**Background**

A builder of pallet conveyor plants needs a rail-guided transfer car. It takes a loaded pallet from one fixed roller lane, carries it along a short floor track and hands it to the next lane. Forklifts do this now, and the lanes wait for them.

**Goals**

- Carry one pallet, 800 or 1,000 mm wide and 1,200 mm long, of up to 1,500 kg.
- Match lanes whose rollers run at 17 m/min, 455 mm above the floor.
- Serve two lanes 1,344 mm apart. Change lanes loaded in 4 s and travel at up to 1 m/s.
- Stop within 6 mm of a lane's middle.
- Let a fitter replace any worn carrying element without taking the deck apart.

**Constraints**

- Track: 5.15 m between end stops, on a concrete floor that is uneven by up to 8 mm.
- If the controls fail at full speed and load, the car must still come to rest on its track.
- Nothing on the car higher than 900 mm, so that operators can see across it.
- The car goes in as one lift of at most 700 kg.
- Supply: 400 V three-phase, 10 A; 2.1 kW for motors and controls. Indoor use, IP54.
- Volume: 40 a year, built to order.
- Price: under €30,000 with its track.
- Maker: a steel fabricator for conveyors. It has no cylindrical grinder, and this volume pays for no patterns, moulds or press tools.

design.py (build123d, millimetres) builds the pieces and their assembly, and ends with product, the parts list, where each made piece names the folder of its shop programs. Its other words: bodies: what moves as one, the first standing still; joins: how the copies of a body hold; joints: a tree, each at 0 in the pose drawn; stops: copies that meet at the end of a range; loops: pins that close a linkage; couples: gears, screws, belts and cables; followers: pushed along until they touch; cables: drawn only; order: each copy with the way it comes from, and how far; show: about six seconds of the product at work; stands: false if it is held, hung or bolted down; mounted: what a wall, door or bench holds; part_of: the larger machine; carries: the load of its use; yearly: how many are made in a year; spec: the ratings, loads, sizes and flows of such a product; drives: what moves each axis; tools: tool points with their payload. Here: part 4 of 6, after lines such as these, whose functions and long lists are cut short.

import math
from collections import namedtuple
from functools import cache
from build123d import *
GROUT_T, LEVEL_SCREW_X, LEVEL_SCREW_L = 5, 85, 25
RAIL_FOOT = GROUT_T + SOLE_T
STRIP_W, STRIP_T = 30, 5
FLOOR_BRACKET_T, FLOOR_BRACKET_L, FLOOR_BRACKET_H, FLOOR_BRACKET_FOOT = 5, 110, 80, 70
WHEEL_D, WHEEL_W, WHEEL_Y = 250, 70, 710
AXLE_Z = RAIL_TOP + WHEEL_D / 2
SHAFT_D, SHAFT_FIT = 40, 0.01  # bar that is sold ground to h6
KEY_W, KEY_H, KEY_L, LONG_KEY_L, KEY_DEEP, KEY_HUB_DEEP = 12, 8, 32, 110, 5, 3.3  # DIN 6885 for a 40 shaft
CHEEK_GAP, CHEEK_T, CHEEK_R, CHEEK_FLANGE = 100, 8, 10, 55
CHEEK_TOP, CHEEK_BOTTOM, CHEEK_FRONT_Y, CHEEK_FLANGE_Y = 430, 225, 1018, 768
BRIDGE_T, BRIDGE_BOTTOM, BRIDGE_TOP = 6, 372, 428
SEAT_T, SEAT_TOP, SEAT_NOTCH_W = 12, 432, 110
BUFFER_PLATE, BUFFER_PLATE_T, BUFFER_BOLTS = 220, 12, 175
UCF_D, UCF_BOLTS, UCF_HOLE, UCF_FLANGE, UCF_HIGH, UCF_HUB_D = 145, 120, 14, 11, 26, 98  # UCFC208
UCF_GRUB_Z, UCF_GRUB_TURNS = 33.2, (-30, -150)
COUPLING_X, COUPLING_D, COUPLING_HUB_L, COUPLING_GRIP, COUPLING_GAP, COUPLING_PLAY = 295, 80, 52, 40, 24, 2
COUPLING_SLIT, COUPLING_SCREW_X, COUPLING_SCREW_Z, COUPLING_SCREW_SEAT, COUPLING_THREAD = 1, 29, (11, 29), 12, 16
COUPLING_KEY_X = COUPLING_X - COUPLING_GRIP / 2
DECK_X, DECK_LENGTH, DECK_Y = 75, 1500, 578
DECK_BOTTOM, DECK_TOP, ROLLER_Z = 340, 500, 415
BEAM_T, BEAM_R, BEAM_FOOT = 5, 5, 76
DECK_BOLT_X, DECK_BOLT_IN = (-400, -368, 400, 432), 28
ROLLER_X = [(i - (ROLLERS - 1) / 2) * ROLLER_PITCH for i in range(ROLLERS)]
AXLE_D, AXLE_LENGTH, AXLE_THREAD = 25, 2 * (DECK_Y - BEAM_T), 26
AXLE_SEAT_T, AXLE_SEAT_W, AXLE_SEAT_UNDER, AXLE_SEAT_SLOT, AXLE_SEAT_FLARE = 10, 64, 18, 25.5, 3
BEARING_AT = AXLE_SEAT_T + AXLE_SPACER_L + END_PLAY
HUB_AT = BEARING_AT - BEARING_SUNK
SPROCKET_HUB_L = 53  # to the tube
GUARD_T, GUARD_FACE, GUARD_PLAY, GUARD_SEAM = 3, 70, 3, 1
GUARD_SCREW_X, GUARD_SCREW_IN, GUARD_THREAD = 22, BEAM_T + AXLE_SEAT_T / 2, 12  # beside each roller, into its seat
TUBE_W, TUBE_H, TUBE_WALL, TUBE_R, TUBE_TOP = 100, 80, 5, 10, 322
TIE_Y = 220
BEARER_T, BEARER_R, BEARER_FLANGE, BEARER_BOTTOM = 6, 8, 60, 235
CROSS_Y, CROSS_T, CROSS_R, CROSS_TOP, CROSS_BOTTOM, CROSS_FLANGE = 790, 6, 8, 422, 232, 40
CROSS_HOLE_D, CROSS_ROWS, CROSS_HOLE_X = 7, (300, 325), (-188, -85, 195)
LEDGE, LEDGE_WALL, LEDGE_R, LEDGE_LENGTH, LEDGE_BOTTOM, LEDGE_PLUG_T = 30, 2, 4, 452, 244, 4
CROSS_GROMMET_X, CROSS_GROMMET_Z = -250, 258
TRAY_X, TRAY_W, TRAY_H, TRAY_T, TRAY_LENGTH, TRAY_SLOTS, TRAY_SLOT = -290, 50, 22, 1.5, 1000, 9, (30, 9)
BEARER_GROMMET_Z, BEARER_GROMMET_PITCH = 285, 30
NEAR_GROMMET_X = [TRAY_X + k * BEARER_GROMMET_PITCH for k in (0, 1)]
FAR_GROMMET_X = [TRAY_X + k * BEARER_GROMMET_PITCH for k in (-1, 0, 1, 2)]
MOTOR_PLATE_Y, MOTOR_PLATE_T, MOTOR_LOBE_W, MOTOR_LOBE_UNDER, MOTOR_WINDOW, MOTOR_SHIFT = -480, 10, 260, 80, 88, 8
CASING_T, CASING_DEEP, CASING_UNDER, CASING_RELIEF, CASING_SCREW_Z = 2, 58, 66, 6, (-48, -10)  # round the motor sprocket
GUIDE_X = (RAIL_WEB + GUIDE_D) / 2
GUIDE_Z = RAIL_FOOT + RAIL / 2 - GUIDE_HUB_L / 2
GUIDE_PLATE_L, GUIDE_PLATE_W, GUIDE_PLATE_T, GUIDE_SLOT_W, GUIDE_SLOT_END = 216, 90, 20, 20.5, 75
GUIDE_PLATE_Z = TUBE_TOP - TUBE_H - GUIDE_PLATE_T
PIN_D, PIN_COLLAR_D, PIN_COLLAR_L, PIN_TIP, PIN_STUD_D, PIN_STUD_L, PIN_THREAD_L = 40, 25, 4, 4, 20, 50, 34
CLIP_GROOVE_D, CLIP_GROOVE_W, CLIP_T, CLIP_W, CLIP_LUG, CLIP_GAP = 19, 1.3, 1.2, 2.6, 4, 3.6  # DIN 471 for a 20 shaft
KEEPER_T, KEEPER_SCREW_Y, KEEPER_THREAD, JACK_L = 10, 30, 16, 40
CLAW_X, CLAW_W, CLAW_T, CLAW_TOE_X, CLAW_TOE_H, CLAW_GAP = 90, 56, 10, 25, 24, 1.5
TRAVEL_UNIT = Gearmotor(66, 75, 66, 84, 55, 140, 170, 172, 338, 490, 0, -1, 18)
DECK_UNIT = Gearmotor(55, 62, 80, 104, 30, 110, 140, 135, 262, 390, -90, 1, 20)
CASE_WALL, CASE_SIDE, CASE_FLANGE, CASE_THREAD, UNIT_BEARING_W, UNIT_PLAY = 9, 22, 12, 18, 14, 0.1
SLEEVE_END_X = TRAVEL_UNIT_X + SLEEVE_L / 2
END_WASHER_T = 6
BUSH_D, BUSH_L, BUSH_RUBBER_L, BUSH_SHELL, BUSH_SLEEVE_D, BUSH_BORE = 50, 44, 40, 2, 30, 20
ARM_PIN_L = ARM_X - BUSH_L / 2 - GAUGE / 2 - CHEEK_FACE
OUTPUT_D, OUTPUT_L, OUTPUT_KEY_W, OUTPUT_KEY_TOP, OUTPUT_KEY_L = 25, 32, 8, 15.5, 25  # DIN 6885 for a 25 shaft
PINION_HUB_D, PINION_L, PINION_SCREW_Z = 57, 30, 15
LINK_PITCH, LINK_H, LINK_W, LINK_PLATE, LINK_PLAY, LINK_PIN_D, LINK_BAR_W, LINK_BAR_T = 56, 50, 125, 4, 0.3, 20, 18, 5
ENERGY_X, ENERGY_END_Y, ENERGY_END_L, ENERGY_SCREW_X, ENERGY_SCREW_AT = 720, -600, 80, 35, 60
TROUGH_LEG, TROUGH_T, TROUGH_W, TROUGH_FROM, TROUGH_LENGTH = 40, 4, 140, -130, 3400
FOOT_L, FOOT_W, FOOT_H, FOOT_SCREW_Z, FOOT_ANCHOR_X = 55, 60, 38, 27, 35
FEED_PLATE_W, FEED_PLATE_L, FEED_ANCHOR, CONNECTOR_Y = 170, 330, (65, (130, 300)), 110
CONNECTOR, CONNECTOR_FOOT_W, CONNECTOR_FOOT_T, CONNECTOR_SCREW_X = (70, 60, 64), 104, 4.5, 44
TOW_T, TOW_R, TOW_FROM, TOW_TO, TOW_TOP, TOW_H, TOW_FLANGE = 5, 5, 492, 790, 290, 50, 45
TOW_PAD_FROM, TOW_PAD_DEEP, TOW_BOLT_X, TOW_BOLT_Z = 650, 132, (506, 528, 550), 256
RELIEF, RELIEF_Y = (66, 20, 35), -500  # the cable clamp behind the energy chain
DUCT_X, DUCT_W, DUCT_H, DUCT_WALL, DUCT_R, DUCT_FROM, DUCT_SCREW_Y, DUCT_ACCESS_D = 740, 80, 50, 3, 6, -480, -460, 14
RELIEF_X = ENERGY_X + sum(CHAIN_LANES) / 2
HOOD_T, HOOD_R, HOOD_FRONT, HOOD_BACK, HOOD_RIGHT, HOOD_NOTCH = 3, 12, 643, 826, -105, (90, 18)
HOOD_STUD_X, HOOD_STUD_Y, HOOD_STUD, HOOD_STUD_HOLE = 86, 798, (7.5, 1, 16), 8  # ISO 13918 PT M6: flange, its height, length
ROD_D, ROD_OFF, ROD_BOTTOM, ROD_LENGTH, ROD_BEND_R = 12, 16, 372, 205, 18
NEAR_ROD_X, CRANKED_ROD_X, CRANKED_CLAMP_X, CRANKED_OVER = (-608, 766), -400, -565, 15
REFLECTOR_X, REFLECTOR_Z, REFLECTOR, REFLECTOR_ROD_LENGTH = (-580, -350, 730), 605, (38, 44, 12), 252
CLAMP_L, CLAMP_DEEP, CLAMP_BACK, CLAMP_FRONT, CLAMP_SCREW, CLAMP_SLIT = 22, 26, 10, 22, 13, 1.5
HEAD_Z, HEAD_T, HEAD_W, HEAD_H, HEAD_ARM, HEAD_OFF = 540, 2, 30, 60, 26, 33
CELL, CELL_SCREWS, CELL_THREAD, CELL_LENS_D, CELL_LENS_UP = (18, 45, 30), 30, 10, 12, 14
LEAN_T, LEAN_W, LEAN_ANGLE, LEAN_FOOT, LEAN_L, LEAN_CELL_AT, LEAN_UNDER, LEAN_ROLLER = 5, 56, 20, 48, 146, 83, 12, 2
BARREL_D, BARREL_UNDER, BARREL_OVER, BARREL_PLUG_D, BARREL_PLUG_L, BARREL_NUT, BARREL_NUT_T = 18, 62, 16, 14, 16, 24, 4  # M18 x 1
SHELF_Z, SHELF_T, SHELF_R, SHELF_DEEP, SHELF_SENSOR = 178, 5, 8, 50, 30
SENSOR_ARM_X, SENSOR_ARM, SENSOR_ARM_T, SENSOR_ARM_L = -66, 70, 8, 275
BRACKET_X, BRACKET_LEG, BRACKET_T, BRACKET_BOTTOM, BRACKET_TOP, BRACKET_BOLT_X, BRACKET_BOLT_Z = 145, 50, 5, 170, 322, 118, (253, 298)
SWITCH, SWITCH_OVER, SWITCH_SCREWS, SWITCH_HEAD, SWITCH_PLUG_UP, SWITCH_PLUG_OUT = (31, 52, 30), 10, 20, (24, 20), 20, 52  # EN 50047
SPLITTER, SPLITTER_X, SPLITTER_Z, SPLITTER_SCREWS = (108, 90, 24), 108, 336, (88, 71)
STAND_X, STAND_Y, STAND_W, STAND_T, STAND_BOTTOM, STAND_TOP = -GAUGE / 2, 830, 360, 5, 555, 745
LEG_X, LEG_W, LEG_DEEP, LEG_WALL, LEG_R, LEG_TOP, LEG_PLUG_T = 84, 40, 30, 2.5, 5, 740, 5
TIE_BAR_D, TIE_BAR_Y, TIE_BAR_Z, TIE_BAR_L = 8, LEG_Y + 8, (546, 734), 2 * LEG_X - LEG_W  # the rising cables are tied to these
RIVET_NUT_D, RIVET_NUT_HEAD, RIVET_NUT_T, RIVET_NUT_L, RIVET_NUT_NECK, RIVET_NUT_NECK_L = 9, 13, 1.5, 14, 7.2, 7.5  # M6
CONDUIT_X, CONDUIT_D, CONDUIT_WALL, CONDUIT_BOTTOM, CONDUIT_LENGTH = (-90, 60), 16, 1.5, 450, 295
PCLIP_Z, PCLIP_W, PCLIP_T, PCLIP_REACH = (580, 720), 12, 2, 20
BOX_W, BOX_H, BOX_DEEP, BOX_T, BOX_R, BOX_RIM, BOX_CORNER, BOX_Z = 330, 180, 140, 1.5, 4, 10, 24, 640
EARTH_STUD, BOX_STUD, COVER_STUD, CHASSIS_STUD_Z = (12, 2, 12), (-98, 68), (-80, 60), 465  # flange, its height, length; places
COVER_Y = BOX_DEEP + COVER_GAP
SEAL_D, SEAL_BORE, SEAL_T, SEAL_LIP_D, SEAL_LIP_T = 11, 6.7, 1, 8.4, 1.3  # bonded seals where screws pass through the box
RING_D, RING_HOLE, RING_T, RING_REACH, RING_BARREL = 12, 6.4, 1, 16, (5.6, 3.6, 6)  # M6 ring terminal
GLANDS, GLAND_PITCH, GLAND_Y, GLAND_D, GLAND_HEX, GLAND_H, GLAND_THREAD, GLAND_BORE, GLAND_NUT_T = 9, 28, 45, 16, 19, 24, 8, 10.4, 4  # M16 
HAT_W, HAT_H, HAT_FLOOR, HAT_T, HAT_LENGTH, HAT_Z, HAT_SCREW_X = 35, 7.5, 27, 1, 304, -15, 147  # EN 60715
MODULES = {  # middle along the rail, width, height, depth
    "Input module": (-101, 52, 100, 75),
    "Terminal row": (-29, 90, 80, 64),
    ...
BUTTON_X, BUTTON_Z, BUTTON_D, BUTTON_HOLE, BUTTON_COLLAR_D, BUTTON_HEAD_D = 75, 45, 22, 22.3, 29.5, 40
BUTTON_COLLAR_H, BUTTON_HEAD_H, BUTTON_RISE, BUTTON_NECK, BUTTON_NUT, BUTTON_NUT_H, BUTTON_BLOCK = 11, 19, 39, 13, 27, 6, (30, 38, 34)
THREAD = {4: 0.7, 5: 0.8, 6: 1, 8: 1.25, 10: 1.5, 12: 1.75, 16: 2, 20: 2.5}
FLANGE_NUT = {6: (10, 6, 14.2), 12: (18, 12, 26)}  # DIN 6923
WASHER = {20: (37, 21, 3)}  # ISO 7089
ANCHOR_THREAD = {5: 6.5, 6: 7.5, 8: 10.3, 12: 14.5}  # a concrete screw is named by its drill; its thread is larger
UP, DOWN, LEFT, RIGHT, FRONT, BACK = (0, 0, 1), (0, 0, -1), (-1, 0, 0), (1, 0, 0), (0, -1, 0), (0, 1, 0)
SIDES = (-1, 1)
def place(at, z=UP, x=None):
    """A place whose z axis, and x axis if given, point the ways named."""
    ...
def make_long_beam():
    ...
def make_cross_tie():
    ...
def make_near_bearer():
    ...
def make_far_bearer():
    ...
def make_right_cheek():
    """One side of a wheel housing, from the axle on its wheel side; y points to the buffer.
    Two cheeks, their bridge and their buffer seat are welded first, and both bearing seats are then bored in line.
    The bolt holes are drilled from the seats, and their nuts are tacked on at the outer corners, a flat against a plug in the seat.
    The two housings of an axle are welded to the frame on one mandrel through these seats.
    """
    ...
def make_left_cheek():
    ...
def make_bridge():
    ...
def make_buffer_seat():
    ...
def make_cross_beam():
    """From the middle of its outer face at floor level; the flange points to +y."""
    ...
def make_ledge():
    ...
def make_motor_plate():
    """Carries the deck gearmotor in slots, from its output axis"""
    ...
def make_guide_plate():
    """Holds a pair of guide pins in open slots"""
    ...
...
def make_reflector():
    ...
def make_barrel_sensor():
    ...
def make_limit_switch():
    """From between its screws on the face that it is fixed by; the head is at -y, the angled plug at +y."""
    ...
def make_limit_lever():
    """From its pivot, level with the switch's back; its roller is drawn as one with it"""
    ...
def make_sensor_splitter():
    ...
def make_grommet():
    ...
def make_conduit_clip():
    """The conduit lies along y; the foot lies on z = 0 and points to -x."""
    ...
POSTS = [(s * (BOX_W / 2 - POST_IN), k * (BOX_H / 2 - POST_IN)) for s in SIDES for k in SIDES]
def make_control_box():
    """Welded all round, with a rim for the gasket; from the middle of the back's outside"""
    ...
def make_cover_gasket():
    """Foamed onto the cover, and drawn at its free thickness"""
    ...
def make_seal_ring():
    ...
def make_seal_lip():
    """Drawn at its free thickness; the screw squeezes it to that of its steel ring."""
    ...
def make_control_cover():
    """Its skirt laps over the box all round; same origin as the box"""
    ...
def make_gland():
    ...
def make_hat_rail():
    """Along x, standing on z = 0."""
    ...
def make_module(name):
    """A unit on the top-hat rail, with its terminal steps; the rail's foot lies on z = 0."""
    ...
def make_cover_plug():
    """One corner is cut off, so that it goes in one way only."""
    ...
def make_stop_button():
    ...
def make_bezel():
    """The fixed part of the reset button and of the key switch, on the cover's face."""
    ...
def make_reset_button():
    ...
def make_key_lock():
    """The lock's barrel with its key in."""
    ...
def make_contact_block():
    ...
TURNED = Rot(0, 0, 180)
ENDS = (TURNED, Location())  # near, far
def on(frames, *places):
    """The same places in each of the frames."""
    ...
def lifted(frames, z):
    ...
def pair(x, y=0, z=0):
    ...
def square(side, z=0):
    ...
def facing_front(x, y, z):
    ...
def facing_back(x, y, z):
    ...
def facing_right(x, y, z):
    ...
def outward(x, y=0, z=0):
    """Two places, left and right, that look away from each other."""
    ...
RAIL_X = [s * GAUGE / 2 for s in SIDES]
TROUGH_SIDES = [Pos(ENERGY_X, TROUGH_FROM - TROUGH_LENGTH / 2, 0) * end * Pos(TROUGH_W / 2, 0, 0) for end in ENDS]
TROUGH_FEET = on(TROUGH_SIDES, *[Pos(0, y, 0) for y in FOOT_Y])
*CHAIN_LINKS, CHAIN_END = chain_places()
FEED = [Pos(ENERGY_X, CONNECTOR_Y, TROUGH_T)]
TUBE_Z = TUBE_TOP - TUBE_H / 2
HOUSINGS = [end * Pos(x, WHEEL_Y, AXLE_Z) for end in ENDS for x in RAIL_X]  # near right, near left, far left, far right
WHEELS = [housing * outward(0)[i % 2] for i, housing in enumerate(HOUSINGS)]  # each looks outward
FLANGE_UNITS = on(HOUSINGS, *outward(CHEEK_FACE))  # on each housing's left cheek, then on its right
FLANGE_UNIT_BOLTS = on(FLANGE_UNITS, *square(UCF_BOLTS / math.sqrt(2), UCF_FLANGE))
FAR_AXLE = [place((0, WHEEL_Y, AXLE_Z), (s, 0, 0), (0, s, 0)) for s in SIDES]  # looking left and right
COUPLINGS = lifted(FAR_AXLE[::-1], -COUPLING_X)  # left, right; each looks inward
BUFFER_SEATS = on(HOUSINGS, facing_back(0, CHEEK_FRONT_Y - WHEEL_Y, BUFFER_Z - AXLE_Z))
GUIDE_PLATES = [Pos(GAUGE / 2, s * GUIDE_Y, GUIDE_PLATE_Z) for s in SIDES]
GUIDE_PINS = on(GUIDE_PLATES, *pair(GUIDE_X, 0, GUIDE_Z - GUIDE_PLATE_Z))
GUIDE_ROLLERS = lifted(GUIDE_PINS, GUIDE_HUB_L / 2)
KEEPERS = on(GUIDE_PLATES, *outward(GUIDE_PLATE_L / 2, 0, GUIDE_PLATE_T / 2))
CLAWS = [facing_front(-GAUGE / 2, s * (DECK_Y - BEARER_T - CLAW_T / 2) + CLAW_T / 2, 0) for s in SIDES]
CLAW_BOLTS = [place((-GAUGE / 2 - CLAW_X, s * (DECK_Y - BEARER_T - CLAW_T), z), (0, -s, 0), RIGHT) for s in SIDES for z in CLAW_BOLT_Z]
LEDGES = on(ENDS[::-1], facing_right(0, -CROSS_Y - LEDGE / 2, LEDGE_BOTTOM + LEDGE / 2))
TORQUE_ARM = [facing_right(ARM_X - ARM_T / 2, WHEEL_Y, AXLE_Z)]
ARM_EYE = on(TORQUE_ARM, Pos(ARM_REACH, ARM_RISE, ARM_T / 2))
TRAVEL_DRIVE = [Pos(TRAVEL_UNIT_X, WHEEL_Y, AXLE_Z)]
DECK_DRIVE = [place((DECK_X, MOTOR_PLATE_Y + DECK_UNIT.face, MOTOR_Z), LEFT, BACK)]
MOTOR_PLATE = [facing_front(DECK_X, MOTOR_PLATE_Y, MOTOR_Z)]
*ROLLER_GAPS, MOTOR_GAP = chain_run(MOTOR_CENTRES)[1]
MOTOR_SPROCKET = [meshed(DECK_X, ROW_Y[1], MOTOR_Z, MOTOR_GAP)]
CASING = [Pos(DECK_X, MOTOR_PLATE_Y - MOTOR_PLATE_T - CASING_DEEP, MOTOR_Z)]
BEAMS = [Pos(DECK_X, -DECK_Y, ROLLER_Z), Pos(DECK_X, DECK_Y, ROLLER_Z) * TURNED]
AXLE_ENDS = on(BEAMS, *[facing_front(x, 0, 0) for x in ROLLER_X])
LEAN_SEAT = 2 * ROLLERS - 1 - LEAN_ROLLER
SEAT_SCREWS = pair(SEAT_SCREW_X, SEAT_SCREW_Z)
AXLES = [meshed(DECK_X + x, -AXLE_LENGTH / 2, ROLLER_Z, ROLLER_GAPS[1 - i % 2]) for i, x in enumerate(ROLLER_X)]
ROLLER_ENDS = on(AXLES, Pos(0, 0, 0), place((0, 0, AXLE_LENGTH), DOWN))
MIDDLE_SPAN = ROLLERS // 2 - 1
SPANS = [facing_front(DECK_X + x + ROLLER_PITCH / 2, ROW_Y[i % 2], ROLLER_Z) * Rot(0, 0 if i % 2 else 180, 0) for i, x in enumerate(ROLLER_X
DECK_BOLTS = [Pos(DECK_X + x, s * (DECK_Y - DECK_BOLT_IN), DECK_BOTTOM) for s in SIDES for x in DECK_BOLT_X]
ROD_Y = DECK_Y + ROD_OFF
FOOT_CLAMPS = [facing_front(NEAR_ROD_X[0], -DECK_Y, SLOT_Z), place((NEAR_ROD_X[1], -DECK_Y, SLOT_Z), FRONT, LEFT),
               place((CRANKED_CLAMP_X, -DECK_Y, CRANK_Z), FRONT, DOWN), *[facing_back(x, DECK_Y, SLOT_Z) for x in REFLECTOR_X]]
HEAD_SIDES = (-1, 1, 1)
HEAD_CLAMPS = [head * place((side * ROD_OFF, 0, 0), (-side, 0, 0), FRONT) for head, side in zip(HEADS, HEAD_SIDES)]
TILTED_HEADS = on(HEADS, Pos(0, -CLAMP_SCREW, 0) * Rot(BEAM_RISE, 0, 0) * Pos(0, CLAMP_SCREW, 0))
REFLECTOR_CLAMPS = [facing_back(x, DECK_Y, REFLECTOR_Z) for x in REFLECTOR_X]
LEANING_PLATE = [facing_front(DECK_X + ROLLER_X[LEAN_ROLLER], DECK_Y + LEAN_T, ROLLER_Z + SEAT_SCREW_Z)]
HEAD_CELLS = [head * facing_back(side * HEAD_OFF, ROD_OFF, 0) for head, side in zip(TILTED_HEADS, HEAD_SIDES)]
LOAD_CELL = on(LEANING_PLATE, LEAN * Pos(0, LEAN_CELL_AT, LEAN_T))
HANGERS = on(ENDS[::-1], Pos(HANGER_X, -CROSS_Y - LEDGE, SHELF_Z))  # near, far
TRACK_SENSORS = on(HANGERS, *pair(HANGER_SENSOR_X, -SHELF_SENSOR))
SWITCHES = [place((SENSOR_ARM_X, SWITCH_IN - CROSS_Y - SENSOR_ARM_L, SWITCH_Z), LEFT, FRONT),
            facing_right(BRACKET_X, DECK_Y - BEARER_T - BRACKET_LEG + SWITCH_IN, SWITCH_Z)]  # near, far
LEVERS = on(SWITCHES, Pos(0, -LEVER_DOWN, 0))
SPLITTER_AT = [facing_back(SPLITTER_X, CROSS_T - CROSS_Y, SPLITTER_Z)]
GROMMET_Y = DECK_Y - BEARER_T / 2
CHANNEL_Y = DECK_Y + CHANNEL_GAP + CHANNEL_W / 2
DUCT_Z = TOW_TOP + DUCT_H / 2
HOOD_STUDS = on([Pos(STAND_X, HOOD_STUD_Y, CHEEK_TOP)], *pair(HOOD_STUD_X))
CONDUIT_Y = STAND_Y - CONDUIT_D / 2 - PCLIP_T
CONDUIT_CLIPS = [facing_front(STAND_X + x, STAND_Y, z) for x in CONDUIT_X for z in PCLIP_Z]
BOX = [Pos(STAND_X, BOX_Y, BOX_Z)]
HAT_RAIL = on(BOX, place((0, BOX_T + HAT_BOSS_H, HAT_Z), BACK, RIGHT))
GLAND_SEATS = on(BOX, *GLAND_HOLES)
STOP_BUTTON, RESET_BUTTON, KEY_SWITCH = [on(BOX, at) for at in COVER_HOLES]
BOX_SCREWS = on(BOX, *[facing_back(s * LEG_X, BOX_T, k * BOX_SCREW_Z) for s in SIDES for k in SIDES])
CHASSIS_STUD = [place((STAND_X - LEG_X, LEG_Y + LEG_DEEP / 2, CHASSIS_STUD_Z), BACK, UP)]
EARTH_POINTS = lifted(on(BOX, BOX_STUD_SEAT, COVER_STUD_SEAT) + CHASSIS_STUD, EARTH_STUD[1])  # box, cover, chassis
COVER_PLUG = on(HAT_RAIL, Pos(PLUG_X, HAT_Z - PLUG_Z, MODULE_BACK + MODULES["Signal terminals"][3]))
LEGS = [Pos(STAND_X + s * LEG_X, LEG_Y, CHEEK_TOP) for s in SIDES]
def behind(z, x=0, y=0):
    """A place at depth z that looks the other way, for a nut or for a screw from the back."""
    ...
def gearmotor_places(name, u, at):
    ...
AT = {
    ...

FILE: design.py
    "Trough angle": on(TROUGH_SIDES, facing_back(0, 0, 0)),
    "Trough foot": TROUGH_FEET,
    "Trough screw": on(TROUGH_FEET, facing_right(TROUGH_T, 0, FOOT_SCREW_Z)),
    "Feed plate": [Pos(ENERGY_X, TROUGH_FROM, 0)],
    "Trough anchor": on(TROUGH_FEET, Pos(FOOT_ANCHOR_X, 0, TROUGH_T))
    + [Pos(ENERGY_X + s * FEED_ANCHOR[0], TROUGH_FROM + y, TROUGH_T) for s in SIDES for y in FEED_ANCHOR[1]],
    "Supply connector": FEED,
    "Chain fixed end": CHAIN_LINKS[:1],
    "Connector screw": on(FEED, *pair(CONNECTOR_SCREW_X, 0, CONNECTOR_FOOT_T)),
    "Feed anchor": on(CHAIN_LINKS[:1], *[Pos(-ENERGY_SCREW_AT, s * ENERGY_SCREW_X, LINK_BAR_T - LINK_H / 2) for s in SIDES]),
    "Chain link": CHAIN_LINKS,
    "Chain moving end": [CHAIN_END],
    # chassis
    "Long beam": [facing_front(x, 0, TUBE_Z) for x in RAIL_X],
    "Cross tie": [facing_right(0, TIE_Y, TUBE_Z)],
    "Near bearer": [Pos(0, -DECK_Y, DECK_BOTTOM)],
    "Far bearer": [Pos(0, DECK_Y, DECK_BOTTOM)],
    "Motor plate": MOTOR_PLATE,
    "Guide plate": GUIDE_PLATES,
    "Right cheek": on(HOUSINGS, Pos(CHEEK_GAP / 2, 0, 0)),
    "Left cheek": on(HOUSINGS, Pos(-CHEEK_GAP / 2, 0, 0)),
    "Bridge": on(HOUSINGS, facing_back(0, CHEEK_FLANGE_Y - WHEEL_Y, (BRIDGE_BOTTOM + BRIDGE_TOP) / 2 - AXLE_Z)),
    "Buffer seat": BUFFER_SEATS,
    "Cross beam": on(ENDS[::-1], Pos(0, -CROSS_Y, 0)),
    "Ledge": LEDGES,
    "Ledge plug": on(LEDGES, Pos(0, 0, LEDGE_LENGTH / 2), behind(LEDGE_LENGTH / 2)),
    "Sensor arm": [place((SENSOR_ARM_X, -CROSS_Y - SENSOR_ARM_L, LEDGE_BOTTOM), BACK, RIGHT)],
    "Arm pin": on(ARM_EYE, Pos(0, 0, -BUSH_L / 2 - ARM_PIN_L)),
    "Cable channel": [facing_right(0, CHANNEL_Y, DECK_BOTTOM)],
    "Stand leg": LEGS,
    "Tie bar": [facing_right(STAND_X, TIE_BAR_Y, z) for z in TIE_BAR_Z],
    "Chassis earth stud": CHASSIS_STUD,
    "Leg plug": lifted(LEGS, LEG_TOP - CHEEK_TOP),
    "Stand plate": [facing_front(STAND_X, STAND_Y + STAND_T, STAND_BOTTOM)],
    "Buffer plate": lifted(BUFFER_SEATS, SEAT_T),
    "Buffer": lifted(BUFFER_SEATS, SEAT_T + BUFFER_PLATE_T),
    "Buffer bolt": on(BUFFER_SEATS, *square(BUFFER_BOLTS, SEAT_T + BUFFER_PLATE_T)),
    # running gear
    "Wheel centre": WHEELS,
    "Wheel tread": WHEELS,
    "Taper bush": WHEELS,
    "Idler shaft": WHEELS[:2],
    "Stub shaft": FAR_AXLE[:1],
    "Drive shaft": FAR_AXLE[1:],
    "Line shaft": FAR_AXLE[1:],
    "Coupling hub": COUPLINGS,
    "Coupling spider": COUPLINGS,
    "Coupling cap": COUPLINGS,
    "Coupling screw": lifted(on(COUPLINGS, *COUPLING_SCREWS), COUPLING_SCREW_SEAT),
    "Coupling key": lifted(FAR_AXLE, COUPLING_KEY_X),
    "Key": WHEELS,
    "Long key": on(TRAVEL_DRIVE, facing_right(0, 0, 0)),
    "Flange unit housing": FLANGE_UNITS,
    "Flange unit outer ring": FLANGE_UNITS,
    "Flange unit inner ring": FLANGE_UNITS,
    "Grub screw": on(FLANGE_UNITS, *[grub_place(turn, (SHAFT_D - SHAFT_FIT) / 2 + 6) for turn in UCF_GRUB_TURNS]),
    "Flange unit bolt": FLANGE_UNIT_BOLTS,
    "Weld nut": on(FLANGE_UNIT_BOLTS, behind(UCF_FLANGE + CHEEK_T) * Rot(0, 0, 45)),
    **gearmotor_places("Travel", TRAVEL_UNIT, TRAVEL_DRIVE),
    "Travel hollow shaft": TRAVEL_DRIVE,
    "Travel encoder": TRAVEL_DRIVE,
    "Travel brake lever": on(TRAVEL_DRIVE, RELEASE_PIVOT),
    "End washer": [facing_right(SLEEVE_END_X, WHEEL_Y, AXLE_Z)],
    "End bolt": [facing_right(SLEEVE_END_X + END_WASHER_T, WHEEL_Y, AXLE_Z)],
    "Torque arm": TORQUE_ARM,
    "Torque arm bolt": on(on(TORQUE_ARM, *square(TRAVEL_UNIT.bolts)), behind(0)),
    "Rubber bush": lifted(ARM_EYE, -BUSH_RUBBER_L / 2),
    "Bush shell": lifted(ARM_EYE, -BUSH_RUBBER_L / 2),
    "Bush sleeve": lifted(ARM_EYE, -BUSH_L / 2),
    "Bush bolt": lifted(ARM_EYE, BUSH_L / 2),
    "Guide pin": GUIDE_PINS,
    "Guide bearings": GUIDE_ROLLERS,
    "Guide centre": GUIDE_ROLLERS,
    "Guide tread": GUIDE_ROLLERS,
    "Circlip": lifted(GUIDE_PINS, -CLIP_T),
    "Pin washer": lifted(GUIDE_PINS, GUIDE_PLATE_Z + GUIDE_PLATE_T - GUIDE_Z),
    "Pin nut": lifted(GUIDE_PINS, GUIDE_PLATE_Z + GUIDE_PLATE_T + WASHER[20][2] - GUIDE_Z),
    "Keeper": KEEPERS,
    "Keeper screw": on(KEEPERS, *pair(KEEPER_SCREW_Y, 0, KEEPER_T)),
    "Jack screw": lifted(KEEPERS, GUIDE_X + PIN_STUD_D / 2 + JACK_L - GUIDE_PLATE_L / 2),
    "Jack nut": lifted(KEEPERS, KEEPER_T),
    "Claw": CLAWS,
    "Claw bolt": CLAW_BOLTS,
    "Claw nut": on(CLAW_BOLTS, behind(CLAW_T + BEARER_T)),
    # deck
    "Deck beam": BEAMS,
    "Beam wall": on(BEAMS, facing_front(0, GUARD_FACE, 0)),
    "Beam end": on(BEAMS, *[facing_right(x, 0, 0) for x in (-DECK_LENGTH / 2, DECK_LENGTH / 2 - GUARD_T)]),
    "Axle seat": lifted(AXLE_ENDS, -BEAM_T - AXLE_SEAT_T),
    "Seat screw": on(AXLE_ENDS[:LEAN_SEAT] + AXLE_ENDS[LEAN_SEAT + 1:], *SEAT_SCREWS),
    "Long seat screw": on(lifted([AXLE_ENDS[LEAN_SEAT]], LEAN_T), *SEAT_SCREWS),
    "Axle screw": AXLE_ENDS,
    "Roller axle": AXLES,
    "Axle spacer": lifted(ROLLER_ENDS, AXLE_SEAT_T),
    "Bearing inner ring": lifted(ROLLER_ENDS, BEARING_AT),
    "Bearing outer ring": lifted(ROLLER_ENDS, BEARING_AT),
    "Sprocket hub": lifted(ROLLER_ENDS[::2], HUB_AT),
    "Idle hub": lifted(ROLLER_ENDS[1::2], HUB_AT),
    "Roller tube": lifted(AXLES, HUB_AT + SPROCKET_HUB_L),
    "Loop chain": SPANS[:MIDDLE_SPAN] + SPANS[MIDDLE_SPAN + 1:],
    "Motor chain": [SPANS[MIDDLE_SPAN]],
    "Chain guard": BEAMS,
    "Guard screw": on(BEAMS, *[Pos(x + GUARD_SCREW_X, GUARD_SCREW_IN, DECK_TOP - ROLLER_Z) for x in ROLLER_X]),
    "Deck bolt": on(DECK_BOLTS, behind(BEARER_T)),
    "Deck nut": lifted(DECK_BOLTS, BEAM_T),
    **gearmotor_places("Deck", DECK_UNIT, DECK_DRIVE),
    "Deck output shaft": on(DECK_DRIVE, Rot(180 - MOTOR_GAP, 0, 0)),
    "Deck motor bolt": on(MOTOR_PLATE, *square(DECK_UNIT.bolts, MOTOR_PLATE_T)),
    "Motor sprocket": MOTOR_SPROCKET,
    "Sprocket screw": on(MOTOR_SPROCKET, place((OUTPUT_KEY_TOP + 12, 0, PINION_SCREW_Z), RIGHT), place((0, OUTPUT_D / 2 + 12, PINION_SCREW_Z), BACK)),
    "Sprocket casing": CASING,
    "Casing screw": on(CASING, *[at for z in CASING_SCREW_Z for at in outward(MOTOR_LOBE_W / 2 + CASING_T, CASING_DEEP + MOTOR_PLATE_T / 2, z)]),
    # cable way
    "Tow arm": [Pos(0, BEARER_T - DECK_Y, TOW_TOP)],
    "Tow arm bolt": [facing_back(x, BEARER_T + TOW_T - DECK_Y, TOW_BOLT_Z) for x in TOW_BOLT_X],
    "Cable duct": [place((DUCT_X, DUCT_FROM, DUCT_Z), BACK, RIGHT)],
    "Duct bolt": [place((DUCT_X, DUCT_SCREW_Y, TOW_TOP - TOW_T), DOWN)],
    "Duct nut": [Pos(DUCT_X, DUCT_SCREW_Y, TOW_TOP + DUCT_WALL)],
    "Cable clamp": [Pos(RELIEF_X, RELIEF_Y, TOW_TOP)],
    "Cable clamp screw": [place((RELIEF_X, RELIEF_Y, TOW_TOP - TOW_T), DOWN)],
    "Duct screw": [place((DUCT_X, DECK_Y - DECK_BOLT_IN, DECK_BOTTOM - DUCT_WALL), DOWN)],
    "Chain end screw": [place((ENERGY_X + s * ENERGY_SCREW_X, ENERGY_END_Y + ENERGY_SCREW_AT, TOW_TOP - TOW_T), DOWN) for s in SIDES],
    "Wire tray": [Pos(TRAY_X, 0, TUBE_TOP)],
    "Tray screw": [Pos(TRAY_X, y, TUBE_TOP + TRAY_T) for y in (MOTOR_PLATE_Y - MOTOR_PLATE_T / 2, TIE_Y)],
    "Wheel cover": [Pos(0, 0, 0)],
    "Wheel cover stud": HOOD_STUDS,
    "Wheel cover nut": lifted(HOOD_STUDS, HOOD_T),
    "Grommet": [facing_front(CROSS_GROMMET_X, CROSS_T / 2 - CROSS_Y, CROSS_GROMMET_Z), *[facing_front(x, -GROMMET_Y, BEARER_GROMMET_Z) for x in NEAR_GROMMET_X],
                *[facing_back(x, GROMMET_Y, BEARER_GROMMET_Z) for x in FAR_GROMMET_X]],
    # sensors
    "Sensor rod": [Pos(x, -ROD_Y, ROD_BOTTOM) for x in NEAR_ROD_X],
    "Reflector rod": [Pos(x, ROD_Y, ROD_BOTTOM) for x in REFLECTOR_X],
    "Cranked rod": [Pos(CRANKED_CLAMP_X - CRANKED_OVER, -ROD_Y, CRANK_Z)],
    "Foot clamp": FOOT_CLAMPS,
    "Foot screw": on(FOOT_CLAMPS, Pos(CLAMP_SCREW, 0, CLAMP_DEEP)),
    "Foot nut": on(FOOT_CLAMPS, behind(BEAM_T, CLAMP_SCREW)),
    "Head clamp": HEAD_CLAMPS + REFLECTOR_CLAMPS,
    "Head screw": on(HEAD_CLAMPS + REFLECTOR_CLAMPS, Pos(CLAMP_SCREW, 0, CLAMP_DEEP)),
    "Head nut": on(HEAD_CLAMPS, behind(HEAD_T, CLAMP_SCREW)),
    "Sensor plate": [head * Rot(0, 0 if side > 0 else 180, 0) for head, side in zip(TILTED_HEADS, HEAD_SIDES)],
    "Leaning plate": LEANING_PLATE,
    "Photocell": HEAD_CELLS,
    "Load photocell": LOAD_CELL,
    "Photocell screw": [at for cell, t in zip(HEAD_CELLS + LOAD_CELL, (HEAD_T, HEAD_T, HEAD_T, LEAN_T))
                        for at in on([cell], *[behind(t, 0, s * CELL_SCREWS / 2) for s in SIDES])],
    "Reflector": on(REFLECTOR_CLAMPS, behind(0, CLAMP_SCREW)),
    "Sensor hanger": HANGERS,
    "Hanger block": on(HANGERS, Pos(0, LEDGE / 2, sum(CROSS_ROWS) / 2 - SHELF_Z)),
    "Hanger screw": on(HANGERS, *[facing_front(0, -SHELF_T, z - SHELF_Z) for z in CROSS_ROWS]),
    "Sensor bracket": [Pos(BRACKET_X, DECK_Y - BEARER_T, BRACKET_BOTTOM) * TURNED],
    "Bracket screw": [facing_front(BRACKET_BOLT_X, DECK_Y - BEARER_T - BRACKET_T, z) for z in BRACKET_BOLT_Z],
    "Limit switch": SWITCHES,
    "Limit lever": LEVERS,
    "Switch screw": on(SWITCHES, *pair(SWITCH_SCREWS / 2, 0, SWITCH[2])),
    "Track sensor": TRACK_SENSORS,
    "Sensor nut": on(TRACK_SENSORS, behind(0), Pos(0, 0, SHELF_T)),
    "Sensor splitter": SPLITTER_AT,
    "Splitter screw": on(SPLITTER_AT, *[at for s in SIDES for at in pair(SPLITTER_SCREWS[0] / 2, s * SPLITTER_SCREWS[1] / 2, SPLITTER[2])]),
    # control stand
    "Conduit": [Pos(STAND_X + x, CONDUIT_Y, CONDUIT_BOTTOM) for x in CONDUIT_X],
    "Conduit clip": CONDUIT_CLIPS,
    "Clip screw": on(CONDUIT_CLIPS, Pos(-PCLIP_REACH, 0, PCLIP_T)),
    "Control box": BOX,
    "Rivet nut": lifted(BOX_SCREWS, -BOX_T - RIVET_NUT_T),
    "Seal ring": BOX_SCREWS,
    "Seal lip": lifted(BOX_SCREWS, (SEAL_T - SEAL_LIP_T) / 2),
    "Box screw": lifted(BOX_SCREWS, SEAL_T),
    "Earth ring": EARTH_POINTS,
    "Earth nut": lifted(EARTH_POINTS, RING_T),
    "Hat rail": HAT_RAIL,
    "Hat rail screw": on(HAT_RAIL, *pair(HAT_SCREW_X, 0, HAT_T)),
    **{name: on(HAT_RAIL, Pos(x, 0, 0)) for name, (x, *_) in MODULES.items()},
    "Gland": GLAND_SEATS,
    "Gland nut": on(GLAND_SEATS, behind(BOX_T)),
    "Cover plug": COVER_PLUG,
    "Control cover": BOX,
    "Cover gasket": BOX,
    "Cover screw": on(BOX, *[facing_back(x, COVER_Y + BOX_T, z) for x, z in POSTS]),
    "Stop button": STOP_BUTTON,
    "Stop button nut": on(STOP_BUTTON, behind(BOX_T)),
    "Stop contacts": lifted(STOP_BUTTON, -BUTTON_NECK),
    "Reset bezel": RESET_BUTTON,
    "Reset button": RESET_BUTTON,
    "Reset nut": on(RESET_BUTTON, behind(BOX_T)),
    "Reset contacts": lifted(RESET_BUTTON, -BUTTON_NECK),
    "Key switch bezel": KEY_SWITCH,
    "Key switch lock": KEY_SWITCH,
    "Key switch nut": on(KEY_SWITCH, behind(BOX_T)),
    "Key switch contacts": lifted(KEY_SWITCH, -BUTTON_NECK),
}

if __name__ == "__main__":
    assembly = Compound(children=[
        *[at * make_sole_plate() for at in AT["Sole plate"]],  # Sole plate
        *[at * make_rail() for at in AT["Rail"]],  # Rail
        *[at * make_stop_base() for at in AT["Stop base"]],  # Stop base
        *[at * make_stop_plate() for at in AT["Stop plate"]],  # Stop plate
        *[at * make_stop_gusset() for at in AT["Stop gusset"]],  # Stop gusset
        *[at * make_anchor(12, RAIL_FOOT) for at in AT["Track anchor"]],  # Track anchor
        *[at * make_set_screw(12, LEVEL_SCREW_L) for at in AT["Levelling screw"]],  # Levelling screw
        *[at * make_sole_grout() for at in AT["Sole grout"]],  # Sole grout
        *[at * make_stop_grout() for at in AT["Stop grout"]],  # Stop grout
        *[at * make_yellow_strip() for at in AT["Yellow strip"]],  # Yellow strip
        *[at * make_grey_strip() for at in AT["Grey strip"]],  # Grey strip
        *[at * make_strip_end() for at in AT["Strip end"]],  # Strip end
        *[at * make_floor_mark() for at in AT["Floor mark"]],  # Floor mark
        *[at * make_limit_cam() for at in AT["Limit cam"]],  # Limit cam
        *[at * make_floor_bracket() for at in AT["Floor bracket"]],  # Floor bracket
        *[at * make_anchor(6, FLOOR_BRACKET_T) for at in AT["Bracket anchor"]],  # Bracket anchor
        *[at * make_flange_bolt(6, 12) for at in AT["Height screw"]],  # Height screw
        *[at * make_sunk_anchor(5, STRIP_T) for at in AT["Strip screw"]],  # Strip screw
        *[at * make_trough_angle() for at in AT["Trough angle"]],  # Trough angle
        *[at * make_trough_foot() for at in AT["Trough foot"]],  # Trough foot
        *[at * make_button_screw(6, 8) for at in AT["Trough screw"]],  # Trough screw
        *[at * make_feed_plate() for at in AT["Feed plate"]],  # Feed plate
        *[at * make_anchor(8, TROUGH_T) for at in AT["Trough anchor"]],  # Trough anchor
        *[at * make_supply_connector() for at in AT["Supply connector"]],  # Supply connector
        *[at * make_chain_fixed_end() for at in AT["Chain fixed end"]],  # Chain fixed end
        *[at * make_cap_screw(4, 8) for at in AT["Connector screw"]],  # Connector screw
        *[at * make_anchor(6, LINK_BAR_T + TROUGH_T) for at in AT["Feed anchor"]],  # Feed anchor
        *[at * make_chain_link() for at in AT["Chain link"]],  # Chain link
        *[at * make_chain_moving_end() for at in AT["Chain moving end"]],  # Chain moving end
        *[at * make_long_beam() for at in AT["Long beam"]],  # Long beam
        *[at * make_cross_tie() for at in AT["Cross tie"]],  # Cross tie
        *[at * make_near_bearer() for at in AT["Near bearer"]],  # Near bearer
        *[at * make_far_bearer() for at in AT["Far bearer"]],  # Far bearer
        *[at * make_motor_plate() for at in AT["Motor plate"]],  # Motor plate
        *[at * make_guide_plate() for at in AT["Guide plate"]],  # Guide plate
        *[at * make_right_cheek() for at in AT["Right cheek"]],  # Right cheek
        *[at * make_left_cheek() for at in AT["Left cheek"]],  # Left cheek
        *[at * make_bridge() for at in AT["Bridge"]],  # Bridge
        *[at * make_buffer_seat() for at in AT["Buffer seat"]],  # Buffer seat
        *[at * make_cross_beam() for at in AT["Cross beam"]],  # Cross beam
        *[at * make_ledge() for at in AT["Ledge"]],  # Ledge
        *[at * make_tube_plug(LEDGE, LEDGE, LEDGE_WALL, LEDGE_R, LEDGE_PLUG_T) for at in AT["Ledge plug"]],  # Ledge plug
        *[at * make_sensor_arm() for at in AT["Sensor arm"]],  # Sensor arm
        *[at * make_arm_pin() for at in AT["Arm pin"]],  # Arm pin
        *[at * make_cable_channel() for at in AT["Cable channel"]],  # Cable channel
        *[at * make_stand_leg() for at in AT["Stand leg"]],  # Stand leg
        *[at * make_tie_bar() for at in AT["Tie bar"]],  # Tie bar

        *[at * make_weld_stud(*EARTH_STUD) for at in AT["Chassis earth stud"]],  # Chassis earth stud
        *[at * make_tube_plug(LEG_W, LEG_DEEP, LEG_WALL, LEG_R, LEG_PLUG_T) for at in AT["Leg plug"]],  # Leg plug
        *[at * make_stand_plate() for at in AT["Stand plate"]],  # Stand plate
        *[at * make_buffer_plate() for at in AT["Buffer plate"]],  # Buffer plate
        *[at * make_buffer_body() for at in AT["Buffer"]],  # Buffer
        *[at * make_flange_bolt(12, 25) for at in AT["Buffer bolt"]],  # Buffer bolt
        *[at * make_wheel_centre() for at in AT["Wheel centre"]],  # Wheel centre
        *[at * make_wheel_tread() for at in AT["Wheel tread"]],  # Wheel tread
        *[at * make_taper_bush() for at in AT["Taper bush"]],  # Taper bush
        *[at * make_idler_shaft() for at in AT["Idler shaft"]],  # Idler shaft
        *[at * make_drive_shaft() for at in AT["Drive shaft"]],  # Drive shaft
        *[at * make_stub_shaft() for at in AT["Stub shaft"]],  # Stub shaft
        *[at * make_line_shaft() for at in AT["Line shaft"]],  # Line shaft
        *[at * make_coupling_hub() for at in AT["Coupling hub"]],  # Coupling hub
        *[at * make_coupling_spider() for at in AT["Coupling spider"]],  # Coupling spider
        *[at * make_coupling_cap() for at in AT["Coupling cap"]],  # Coupling cap
        *[at * make_cap_screw(8, 25) for at in AT["Coupling screw"]],  # Coupling screw
        *[at * make_key(KEY_L) for at in AT["Coupling key"]],  # Coupling key
        *[at * make_key(KEY_L) for at in AT["Key"]],  # Key
        *[at * make_key(LONG_KEY_L) for at in AT["Long key"]],  # Long key
        *[at * make_flange_unit_housing() for at in AT["Flange unit housing"]],  # Flange unit housing
        *[at * make_flange_unit_outer_ring() for at in AT["Flange unit outer ring"]],  # Flange unit outer ring
        *[at * make_flange_unit_inner_ring() for at in AT["Flange unit inner ring"]],  # Flange unit inner ring
        *[at * make_set_screw(8, 6) for at in AT["Grub screw"]],  # Grub screw
        *[at * make_cap_screw(12, 30) for at in AT["Flange unit bolt"]],  # Flange unit bolt
        *[at * make_weld_nut() for at in AT["Weld nut"]],  # Weld nut
        *[at * make_gear_case(TRAVEL_UNIT) for at in AT["Travel gear case"]],  # Travel gear case
        *[at * make_hollow_shaft() for at in AT["Travel hollow shaft"]],  # Travel hollow shaft
        *[at * make_output_bearing(TRAVEL_UNIT) for at in AT["Travel output bearing"]],  # Travel output bearing
        *[at * make_motor_frame(TRAVEL_UNIT) for at in AT["Travel motor frame"]],  # Travel motor frame
        *[at * make_motor_stator(TRAVEL_UNIT) for at in AT["Travel stator"]],  # Travel stator
        *[at * make_motor_rotor(TRAVEL_UNIT) for at in AT["Travel rotor"]],  # Travel rotor
        *[at * make_rotor_bearing() for at in AT["Travel rotor bearing"]],  # Travel rotor bearing
        *[at * make_motor_brake(TRAVEL_UNIT) for at in AT["Travel brake"]],  # Travel brake
        *[at * make_brake_lever() for at in AT["Travel brake lever"]],  # Travel brake lever
        *[at * make_encoder() for at in AT["Travel encoder"]],  # Travel encoder
        *[at * make_motor_cowl(TRAVEL_UNIT) for at in AT["Travel fan cowl"]],  # Travel fan cowl
        *[at * make_inverter(TRAVEL_UNIT) for at in AT["Travel inverter"]],  # Travel inverter
        *[at * make_end_washer() for at in AT["End washer"]],  # End washer
        *[at * make_flange_bolt(16, 30) for at in AT["End bolt"]],  # End bolt
        *[at * make_torque_arm() for at in AT["Torque arm"]],  # Torque arm
        *[at * make_flange_bolt(10, 25) for at in AT["Torque arm bolt"]],  # Torque arm bolt
        *[at * make_rubber_bush() for at in AT["Rubber bush"]],  # Rubber bush
        *[at * make_bush_shell() for at in AT["Bush shell"]],  # Bush shell
        *[at * make_bush_sleeve() for at in AT["Bush sleeve"]],  # Bush sleeve
        *[at * make_flange_bolt(12, 25) for at in AT["Bush bolt"]],  # Bush bolt
        *[at * make_guide_pin() for at in AT["Guide pin"]],  # Guide pin
        *[at * make_guide_bearings() for at in AT["Guide bearings"]],  # Guide bearings
        *[at * make_guide_centre() for at in AT["Guide centre"]],  # Guide centre
        *[at * make_guide_tread() for at in AT["Guide tread"]],  # Guide tread
        *[at * make_circlip() for at in AT["Circlip"]],  # Circlip
        *[at * make_washer(20) for at in AT["Pin washer"]],  # Pin washer
        *[at * make_lock_nut(20) for at in AT["Pin nut"]],  # Pin nut
        *[at * make_keeper() for at in AT["Keeper"]],  # Keeper
        *[at * make_cap_screw(8, 25) for at in AT["Keeper screw"]],  # Keeper screw
        *[at * make_hex_bolt(8, JACK_L) for at in AT["Jack screw"]],  # Jack screw
        *[at * make_nut(8) for at in AT["Jack nut"]],  # Jack nut
        *[at * make_claw() for at in AT["Claw"]],  # Claw
        *[at * make_flange_bolt(12, 30) for at in AT["Claw bolt"]],  # Claw bolt
        *[at * make_flange_nut(12) for at in AT["Claw nut"]],  # Claw nut
        *[at * make_deck_beam() for at in AT["Deck beam"]],  # Deck beam
        *[at * make_beam_wall() for at in AT["Beam wall"]],  # Beam wall
        *[at * make_beam_end() for at in AT["Beam end"]],  # Beam end
        *[at * make_axle_seat() for at in AT["Axle seat"]],  # Axle seat
        *[at * make_button_screw(6, 12) for at in AT["Seat screw"]],  # Seat screw
        *[at * make_button_screw(6, 16) for at in AT["Long seat screw"]],  # Long seat screw
        *[at * make_hex_bolt(12, 25) for at in AT["Axle screw"]],  # Axle screw
        *[at * make_roller_axle() for at in AT["Roller axle"]],  # Roller axle
        *[at * make_axle_spacer() for at in AT["Axle spacer"]],  # Axle spacer
        *[at * make_bearing_inner_ring() for at in AT["Bearing inner ring"]],  # Bearing inner ring
        *[at * make_bearing_outer_ring() for at in AT["Bearing outer ring"]],  # Bearing outer ring
        *[at * make_sprocket_hub() for at in AT["Sprocket hub"]],  # Sprocket hub
        *[at * make_idle_hub() for at in AT["Idle hub"]],  # Idle hub
        *[at * make_roller_tube() for at in AT["Roller tube"]],  # Roller tube
        *[at * make_loop_chain() for at in AT["Loop chain"]],  # Loop chain
        *[at * make_motor_chain() for at in AT["Motor chain"]],  # Motor chain
        *[at * make_chain_guard() for at in AT["Chain guard"]],  # Chain guard
        *[at * make_button_screw(5, 12) for at in AT["Guard screw"]],  # Guard screw
        *[at * make_flange_bolt(12, 25) for at in AT["Deck bolt"]],  # Deck bolt
        *[at * make_flange_nut(12) for at in AT["Deck nut"]],  # Deck nut
        *[at * make_gear_case(DECK_UNIT) for at in AT["Deck gear case"]],  # Deck gear case
        *[at * make_output_shaft() for at in AT["Deck output shaft"]],  # Deck output shaft
        *[at * make_output_bearing(DECK_UNIT) for at in AT["Deck output bearing"]],  # Deck output bearing
        *[at * make_motor_frame(DECK_UNIT) for at in AT["Deck motor frame"]],  # Deck motor frame
        *[at * make_motor_stator(DECK_UNIT) for at in AT["Deck stator"]],  # Deck stator
        *[at * make_motor_rotor(DECK_UNIT) for at in AT["Deck rotor"]],  # Deck rotor
        *[at * make_rotor_bearing() for at in AT["Deck rotor bearing"]],  # Deck rotor bearing
        *[at * make_motor_brake(DECK_UNIT) for at in AT["Deck brake"]],  # Deck brake
        *[at * make_motor_cowl(DECK_UNIT) for at in AT["Deck fan cowl"]],  # Deck fan cowl
        *[at * make_inverter(DECK_UNIT) for at in AT["Deck inverter"]],  # Deck inverter
        *[at * make_flange_bolt(10, 25) for at in AT["Deck motor bolt"]],  # Deck motor bolt
        *[at * make_motor_sprocket() for at in AT["Motor sprocket"]],  # Motor sprocket
        *[at * make_set_screw(6, 12) for at in AT["Sprocket screw"]],  # Sprocket screw
        *[at * make_sprocket_casing() for at in AT["Sprocket casing"]],  # Sprocket casing
        *[at * make_button_screw(5, 10) for at in AT["Casing screw"]],  # Casing screw
        *[at * make_tow_arm() for at in AT["Tow arm"]],  # Tow arm
        *[at * make_flange_bolt(6, 12) for at in AT["Tow arm bolt"]],  # Tow arm bolt
        *[at * make_cable_duct() for at in AT["Cable duct"]],  # Cable duct
        *[at * make_flange_bolt(6, 16) for at in AT["Duct bolt"]],  # Duct bolt
        *[at * make_flange_nut(6) for at in AT["Duct nut"]],  # Duct nut
        *[at * make_button_screw(5, 8) for at in AT["Duct screw"]],  # Duct screw
        *[at * make_cable_clamp() for at in AT["Cable clamp"]],  # Cable clamp
        *[at * make_cap_screw(5, 35) for at in AT["Cable clamp screw"]],  # Cable clamp screw
        *[at * make_button_screw(6, 12) for at in AT["Chain end screw"]],  # Chain end screw
        *[at * make_wire_tray() for at in AT["Wire tray"]],  # Wire tray
        *[at * make_button_screw(5, 8) for at in AT["Tray screw"]],  # Tray screw
        *[at * make_wheel_cover() for at in AT["Wheel cover"]],  # Wheel cover
        *[at * make_weld_stud(*HOOD_STUD) for at in AT["Wheel cover stud"]],  # Wheel cover stud
        *[at * make_flange_nut(6) for at in AT["Wheel cover nut"]],  # Wheel cover nut
        *[at * make_grommet() for at in AT["Grommet"]],  # Grommet
        *[at * make_sensor_rod() for at in AT["Sensor rod"]],  # Sensor rod
        *[at * make_reflector_rod() for at in AT["Reflector rod"]],  # Reflector rod
        *[at * make_cranked_rod() for at in AT["Cranked rod"]],  # Cranked rod
        *[at * make_rod_clamp() for at in AT["Foot clamp"]],  # Foot clamp
        *[at * make_cap_screw(6, 40) for at in AT["Foot screw"]],  # Foot screw
        *[at * make_flange_nut(6) for at in AT["Foot nut"]],  # Foot nut
        *[at * make_rod_clamp() for at in AT["Head clamp"]],  # Head clamp
        *[at * make_cap_screw(6, 35) for at in AT["Head screw"]],  # Head screw
        *[at * make_flange_nut(6) for at in AT["Head nut"]],  # Head nut
        *[at * make_sensor_plate() for at in AT["Sensor plate"]],  # Sensor plate
        *[at * make_leaning_plate() for at in AT["Leaning plate"]],  # Leaning plate
        *[at * make_photocell() for at in AT["Photocell"]],  # Photocell
        *[at * make_photocell() for at in AT["Load photocell"]],  # Load photocell
        *[at * make_button_screw(4, 10) for at in AT["Photocell screw"]],  # Photocell screw
        *[at * make_reflector() for at in AT["Reflector"]],  # Reflector
        *[at * make_sensor_hanger() for at in AT["Sensor hanger"]],  # Sensor hanger
        *[at * make_hanger_block() for at in AT["Hanger block"]],  # Hanger block
        *[at * make_cap_screw(6, 45) for at in AT["Hanger screw"]],  # Hanger screw
        *[at * make_sensor_bracket() for at in AT["Sensor bracket"]],  # Sensor bracket
        *[at * make_flange_bolt(8, 12) for at in AT["Bracket screw"]],  # Bracket screw
        *[at * make_limit_switch() for at in AT["Limit switch"]],  # Limit switch
        *[at * make_limit_lever() for at in AT["Limit lever"]],  # Limit lever
        *[at * make_cap_screw(4, 35) for at in AT["Switch screw"]],  # Switch screw
        *[at * make_barrel_sensor() for at in AT["Track sensor"]],  # Track sensor
        *[at * make_nut(BARREL_D, BARREL_NUT, BARREL_NUT_T) for at in AT["Sensor nut"]],  # Sensor nut
        *[at * make_sensor_splitter() for at in AT["Sensor splitter"]],  # Sensor splitter
        *[at * make_cap_screw(6, 30) for at in AT["Splitter screw"]],  # Splitter screw
        *[at * make_conduit() for at in AT["Conduit"]],  # Conduit
        *[at * make_conduit_clip() for at in AT["Conduit clip"]],  # Conduit clip
        *[at * make_button_screw(5, 8) for at in AT["Clip screw"]],  # Clip screw
        *[at * make_control_box() for at in AT["Control box"]],  # Control box
        *[at * make_rivet_nut() for at in AT["Rivet nut"]],  # Rivet nut
        *[at * make_seal_ring() for at in AT["Seal ring"]],  # Seal ring
        *[at * make_seal_lip() for at in AT["Seal lip"]],  # Seal lip
        *[at * make_button_screw(6, 20) for at in AT["Box screw"]],  # Box screw
        *[at * make_ring_terminal() for at in AT["Earth ring"]],  # Earth ring
        *[at * make_flange_nut(6) for at in AT["Earth nut"]],  # Earth nut
        *[at * make_hat_rail() for at in AT["Hat rail"]],  # Hat rail
        *[at * make_button_screw(5, 8) for at in AT["Hat rail screw"]],  # Hat rail screw
        *[at * make_module("Power supply") for at in AT["Power supply"]],  # Power supply
        *[at * make_module("Terminal row") for at in AT["Terminal row"]],  # Terminal row
        *[at * make_module("Input module") for at in AT["Input module"]],  # Input module
        *[at * make_module("Signal terminals") for at in AT["Signal terminals"]],  # Signal terminals
        *[at * make_cover_plug() for at in AT["Cover plug"]],  # Cover plug
        *[at * make_module("Safety relay") for at in AT["Safety relay"]],  # Safety relay
        *[at * make_gland() for at in AT["Gland"]],  # Gland
        *[at * make_nut(GLAND_D, GLAND_HEX, GLAND_NUT_T) for at in AT["Gland nut"]],  # Gland nut
        *[at * make_control_cover() for at in AT["Control cover"]],  # Control cover
        *[at * make_cover_gasket() for at in AT["Cover gasket"]],  # Cover gasket
        *[at * make_button_screw(5, 12) for at in AT["Cover screw"]],  # Cover screw
        *[at * make_stop_button() for at in AT["Stop button"]],  # Stop button
        *[at * make_nut(BUTTON_D, BUTTON_NUT, BUTTON_NUT_H) for at in AT["Stop button nut"]],  # Stop button nut
        *[at * make_contact_block() for at in AT["Stop contacts"]],  # Stop contacts
        *[at * make_bezel() for at in AT["Reset bezel"]],  # Reset bezel
        *[at * make_reset_button() for at in AT["Reset button"]],  # Reset button
        *[at * make_nut(BUTTON_D, BUTTON_NUT, BUTTON_NUT_H) for at in AT["Reset nut"]],  # Reset nut
        *[at * make_contact_block() for at in AT["Reset contacts"]],  # Reset contacts
        *[at * make_bezel() for at in AT["Key switch bezel"]],  # Key switch bezel
        *[at * make_key_lock() for at in AT["Key switch lock"]],  # Key switch lock
        *[at * make_nut(BUTTON_D, BUTTON_NUT, BUTTON_NUT_H) for at in AT["Key switch nut"]],  # Key switch nut
        *[at * make_contact_block() for at in AT["Key switch contacts"]],  # Key switch contacts
    ])


# ================================================================ Pieces

YELLOW, BLUE, MOTOR_GREY, ZINC, BLACK, STAINLESS = "#e6c619 paint", "#0b4698 paint", "#566674 paint", "zinc steel", "black plastic", "stainless steel"
S235, S355, C45 = "mild steel S235", "structural steel S355", "steel C45"
GALVANISED, V2A = "galvanised steel DX51D", "stainless steel 304"


def made(material, finish, *names):
    return {name: {"folder": name.lower().replace(" ", "_"), "material": material, "finish": finish} for name in names}


def standard(size, *names, finish=ZINC):
    return {name: {"bought": size, "finish": finish} for name in names}


def bought(name, material, finish, grams, **more):
    return {"bought": name, "material": material, "finish": finish, "grams": grams, **more}


def thread(d, at, start, end, male=False, pitch=None):
    """A thread along the z axis of a place."""
    ends = [list((at * Pos(0, 0, z)).position) for z in (start, end)]
    return {"male": male, "d": d, "pitch": pitch or THREAD[d], "from": ends[0], "to": ends[1]}


def flange_bolt(d, length, grams):
    name = f"hex flange bolt M{d} x {length}, class 8.8, zinc plated, DIN 6921"
    return bought(name, "bolt steel 23MnB4", ZINC, grams, threads=[thread(d, Pos(), -THREAD[d], -length, True)])


def anchor(size, kind, length, grams):
    # drawn and weighed down to the floor, without its length in the concrete
    return bought(f"concrete screw {size} x {kind}", "bolt steel 23MnB4", ZINC, grams, hosted=True,
                  threads=[thread(ANCHOR_THREAD[size], Pos(), -0.65 * length, -length, True, -size / 2)])


def flange_nut(d, grams):
    name = f"serrated flange nut M{d}, class 8, zinc plated, DIN 6923"
    return bought(name, "bolt steel 23MnB4", ZINC, grams, threads=[thread(d, Pos(), 0, FLANGE_NUT[d][1])])


def weld_stud(name, sizes, grams):
    return bought(f"{name}, steel 4.8, copper plated", S235, "copper plated steel", grams, threads=[thread(6, Pos(), *sizes[1:], True)])


def panel_unit(name, title):
    return {f"{name} bezel": bought(title, "PA6", BLACK, 12, threads=[thread(BUTTON_D, Pos(), -BOX_T, -BUTTON_NECK, True, 1)]),
            f"{name} nut": bought(title, "PA6", BLACK, 3, threads=[thread(BUTTON_D, Pos(), 0, BUTTON_NUT_H, pitch=1)]),
            f"{name} contacts": bought(title, "PA6", BLACK, 30)}


def gearmotor(name, title, u, case, frame, stator, rotor, brake, cowl, inverter):
    holes = [thread(10, at, 0, -CASE_THREAD) for at in on([place((-u.face, 0, 0), LEFT, BACK)], *square(u.bolts))]
    return {f"{name} gear case": bought(title, "cast iron", MOTOR_GREY, case, threads=holes),
            f"{name} output bearing": bought(title, "bearing steel 100Cr6", "steel", 4 * u.sleeve),
            f"{name} motor frame": bought(title, "aluminium A380", MOTOR_GREY, frame),
            f"{name} stator": bought(title, "electrical steel M400-50A", "copper", stator),
            f"{name} rotor": bought(title, C45, "steel", rotor),
            f"{name} rotor bearing": bought(title, "bearing steel 100Cr6", "steel", 130),
            f"{name} brake": bought(title, S235, "blackened steel", brake),
            f"{name} fan cowl": bought(title, "steel DC01", MOTOR_GREY, cowl),
            f"{name} inverter": bought(title, "aluminium A380", MOTOR_GREY, inverter)}


BUILT_ON = "built-on frequency inverter IP65 with fieldbus, safe torque off, brake output and braking resistor"
TRAVEL_MOTOR = f"geared motor 400 V 1.5 kW 1400 rpm IP55, helical-bevel gearbox 18:1, hollow shaft 40, brake 20 N m with hand release, encoder 1024, {BUILT_ON}"
DECK_MOTOR = f"geared motor 400 V 0.55 kW 1380 rpm IP55, helical-bevel gearbox 20:1, flange, shaft 25, brake 5 N m, {BUILT_ON}"
WHEEL = "polyurethane drive wheel 250 x 70, cast iron, 1500 kg, with clamping taper bush 2012, bore 40"
GUIDE = "polyurethane guide wheel 150 x 40 on a ribbed iron centre, two sealed ball bearings, bore 20, 500 kg"
UCF = "round flange bearing UCFC208, sealed, bore 40, pilot 100, bolts on 120"
ROLLER = f"conveyor roller 80 x 3, zinc plated, 750 kg, two sprockets 10B-1 of 15 teeth, sealed ball bearings 6205, axle 25 x {AXLE_LENGTH} tapped M12"
BUSH = "rubber-metal bush 20 x 50 x 40 x 44"
LIMIT_SWITCH = "limit switch EN 50047 with roller lever, 24 V 2 A, two positively opening NC contacts, IP67, M12 plug"
ENCLOSURE = "steel terminal box 330 x 180 x 140, IP66, with screwed cover, foamed gasket and a bare earth stud in each part, holes cut to order"
SEAL = "bonded seal M6, 6.7 x 11 x 1, zinc-plated steel and NBR"
SIGNAL_ROW = "rail terminal blocks 24 V 10 A, double-deck, with a keyed plug of twelve poles"
BUFFER = "cellular polyurethane buffer 175 x 200 on a plate 220 x 220"
CARRIER = "energy chain, pitch 56, 125 x 50, bend radius 145, with end brackets"
BUTTON = "mushroom emergency stop 24 V for a 22 mm hole, head 40, latching, two NC contacts, IP65"
RESET = "blue push button 24 V for a 22 mm hole, momentary, flush, one NO contact, IP65"
DRIVE_OFF = "key switch 24 V for a 22 mm hole, spring return, three NO contacts, IP65"
LINE_SHAFT = f"line shaft {2 * COUPLING_X} long with two elastomer jaw couplings, 325 N m, split clamping hubs, bore 40, keyway 12"
GROUT = "pourable epoxy grout for rail plates, 5 to 40 mm"
CLAMP = bought("slit clamp block for 12 mm rod", "aluminium 6061-T6", "aluminium", 39)

PIECES = {
    **made(S235, YELLOW, "Long beam", "Cross tie", "Near bearer", "Far bearer", "Right cheek", "Left cheek", "Bridge", "Cross beam", "Ledge",
           "Sensor arm", "Sensor bracket", "Cable channel", "Stand leg", "Tie bar", "Stand plate", "Tow arm", "Cable duct", "Hanger block",
           "Wheel cover", "Sprocket casing", "Stop base", "Stop plate", "Stop gusset", "Yellow strip", "Strip end"),
    **made(S355, YELLOW, "Buffer seat", "Motor plate", "Guide plate", "Arm pin", "Torque arm", "Claw", "Sensor hanger"),
    **made(S235, BLUE, "Deck beam", "Beam wall", "Beam end", "Chain guard"),
    **made(S235, "#8d96a0 paint", "Sole plate"),
    **made(S235, ZINC, "Grey strip", "Floor mark", "Limit cam", "Floor bracket", "Trough angle", "Trough foot", "Feed plate", "Keeper", "End washer",
           "Axle seat"),
    **made(C45, ZINC, "Guide pin"),
    **made(C45, "steel", "Drive shaft", "Stub shaft", "Idler shaft"),
    **made(GALVANISED, ZINC, "Wire tray"),
    **made(V2A, STAINLESS, "Sensor rod", "Reflector rod", "Cranked rod", "Sensor plate", "Leaning plate", "Conduit"),
    "Rail": bought("rolled beam HEB 100, EN 10365, primed, 5.15 m", S235, "#8d96a0 paint", 105000),
    "Track anchor": anchor(12, "130, hex flange head", RAIL_FOOT, 52),
    "Sole grout": bought(GROUT, "epoxy resin", "#a9a7a0 plastic", 310),
    "Stop grout": bought(GROUT, "epoxy resin", "#a9a7a0 plastic", 600),
    "Trough anchor": anchor(8, "50, hex flange head", TROUGH_T, 12),
    "Feed anchor": anchor(6, "60, hex flange head", LINK_BAR_T + TROUGH_T, 8),
    "Bracket anchor": anchor(6, "50, hex flange head", FLOOR_BRACKET_T, 6),
    "Strip screw": anchor(5, "40, countersunk", STRIP_T, 1.8),
    "Supply connector": bought("industrial connector 400 V 16 A, 8 + 24 poles, surface housing IP65", "aluminium A380", "#8a8d8f paint", 520),
    "Chain fixed end": bought(CARRIER, "PA6-GF30", BLACK, 94),
    "Chain link": bought(CARRIER, "PA6-GF30", BLACK, 81),
    "Chain moving end": bought(CARRIER, "PA6-GF30", BLACK, 119,
                               threads=[thread(6, Pos(ENERGY_SCREW_AT, s * ENERGY_SCREW_X), END_SOLE, END_SOLE - 2 * LINK_BAR_T) for s in SIDES]),
    "Buffer plate": bought(BUFFER, S235, "black paint", 4460),
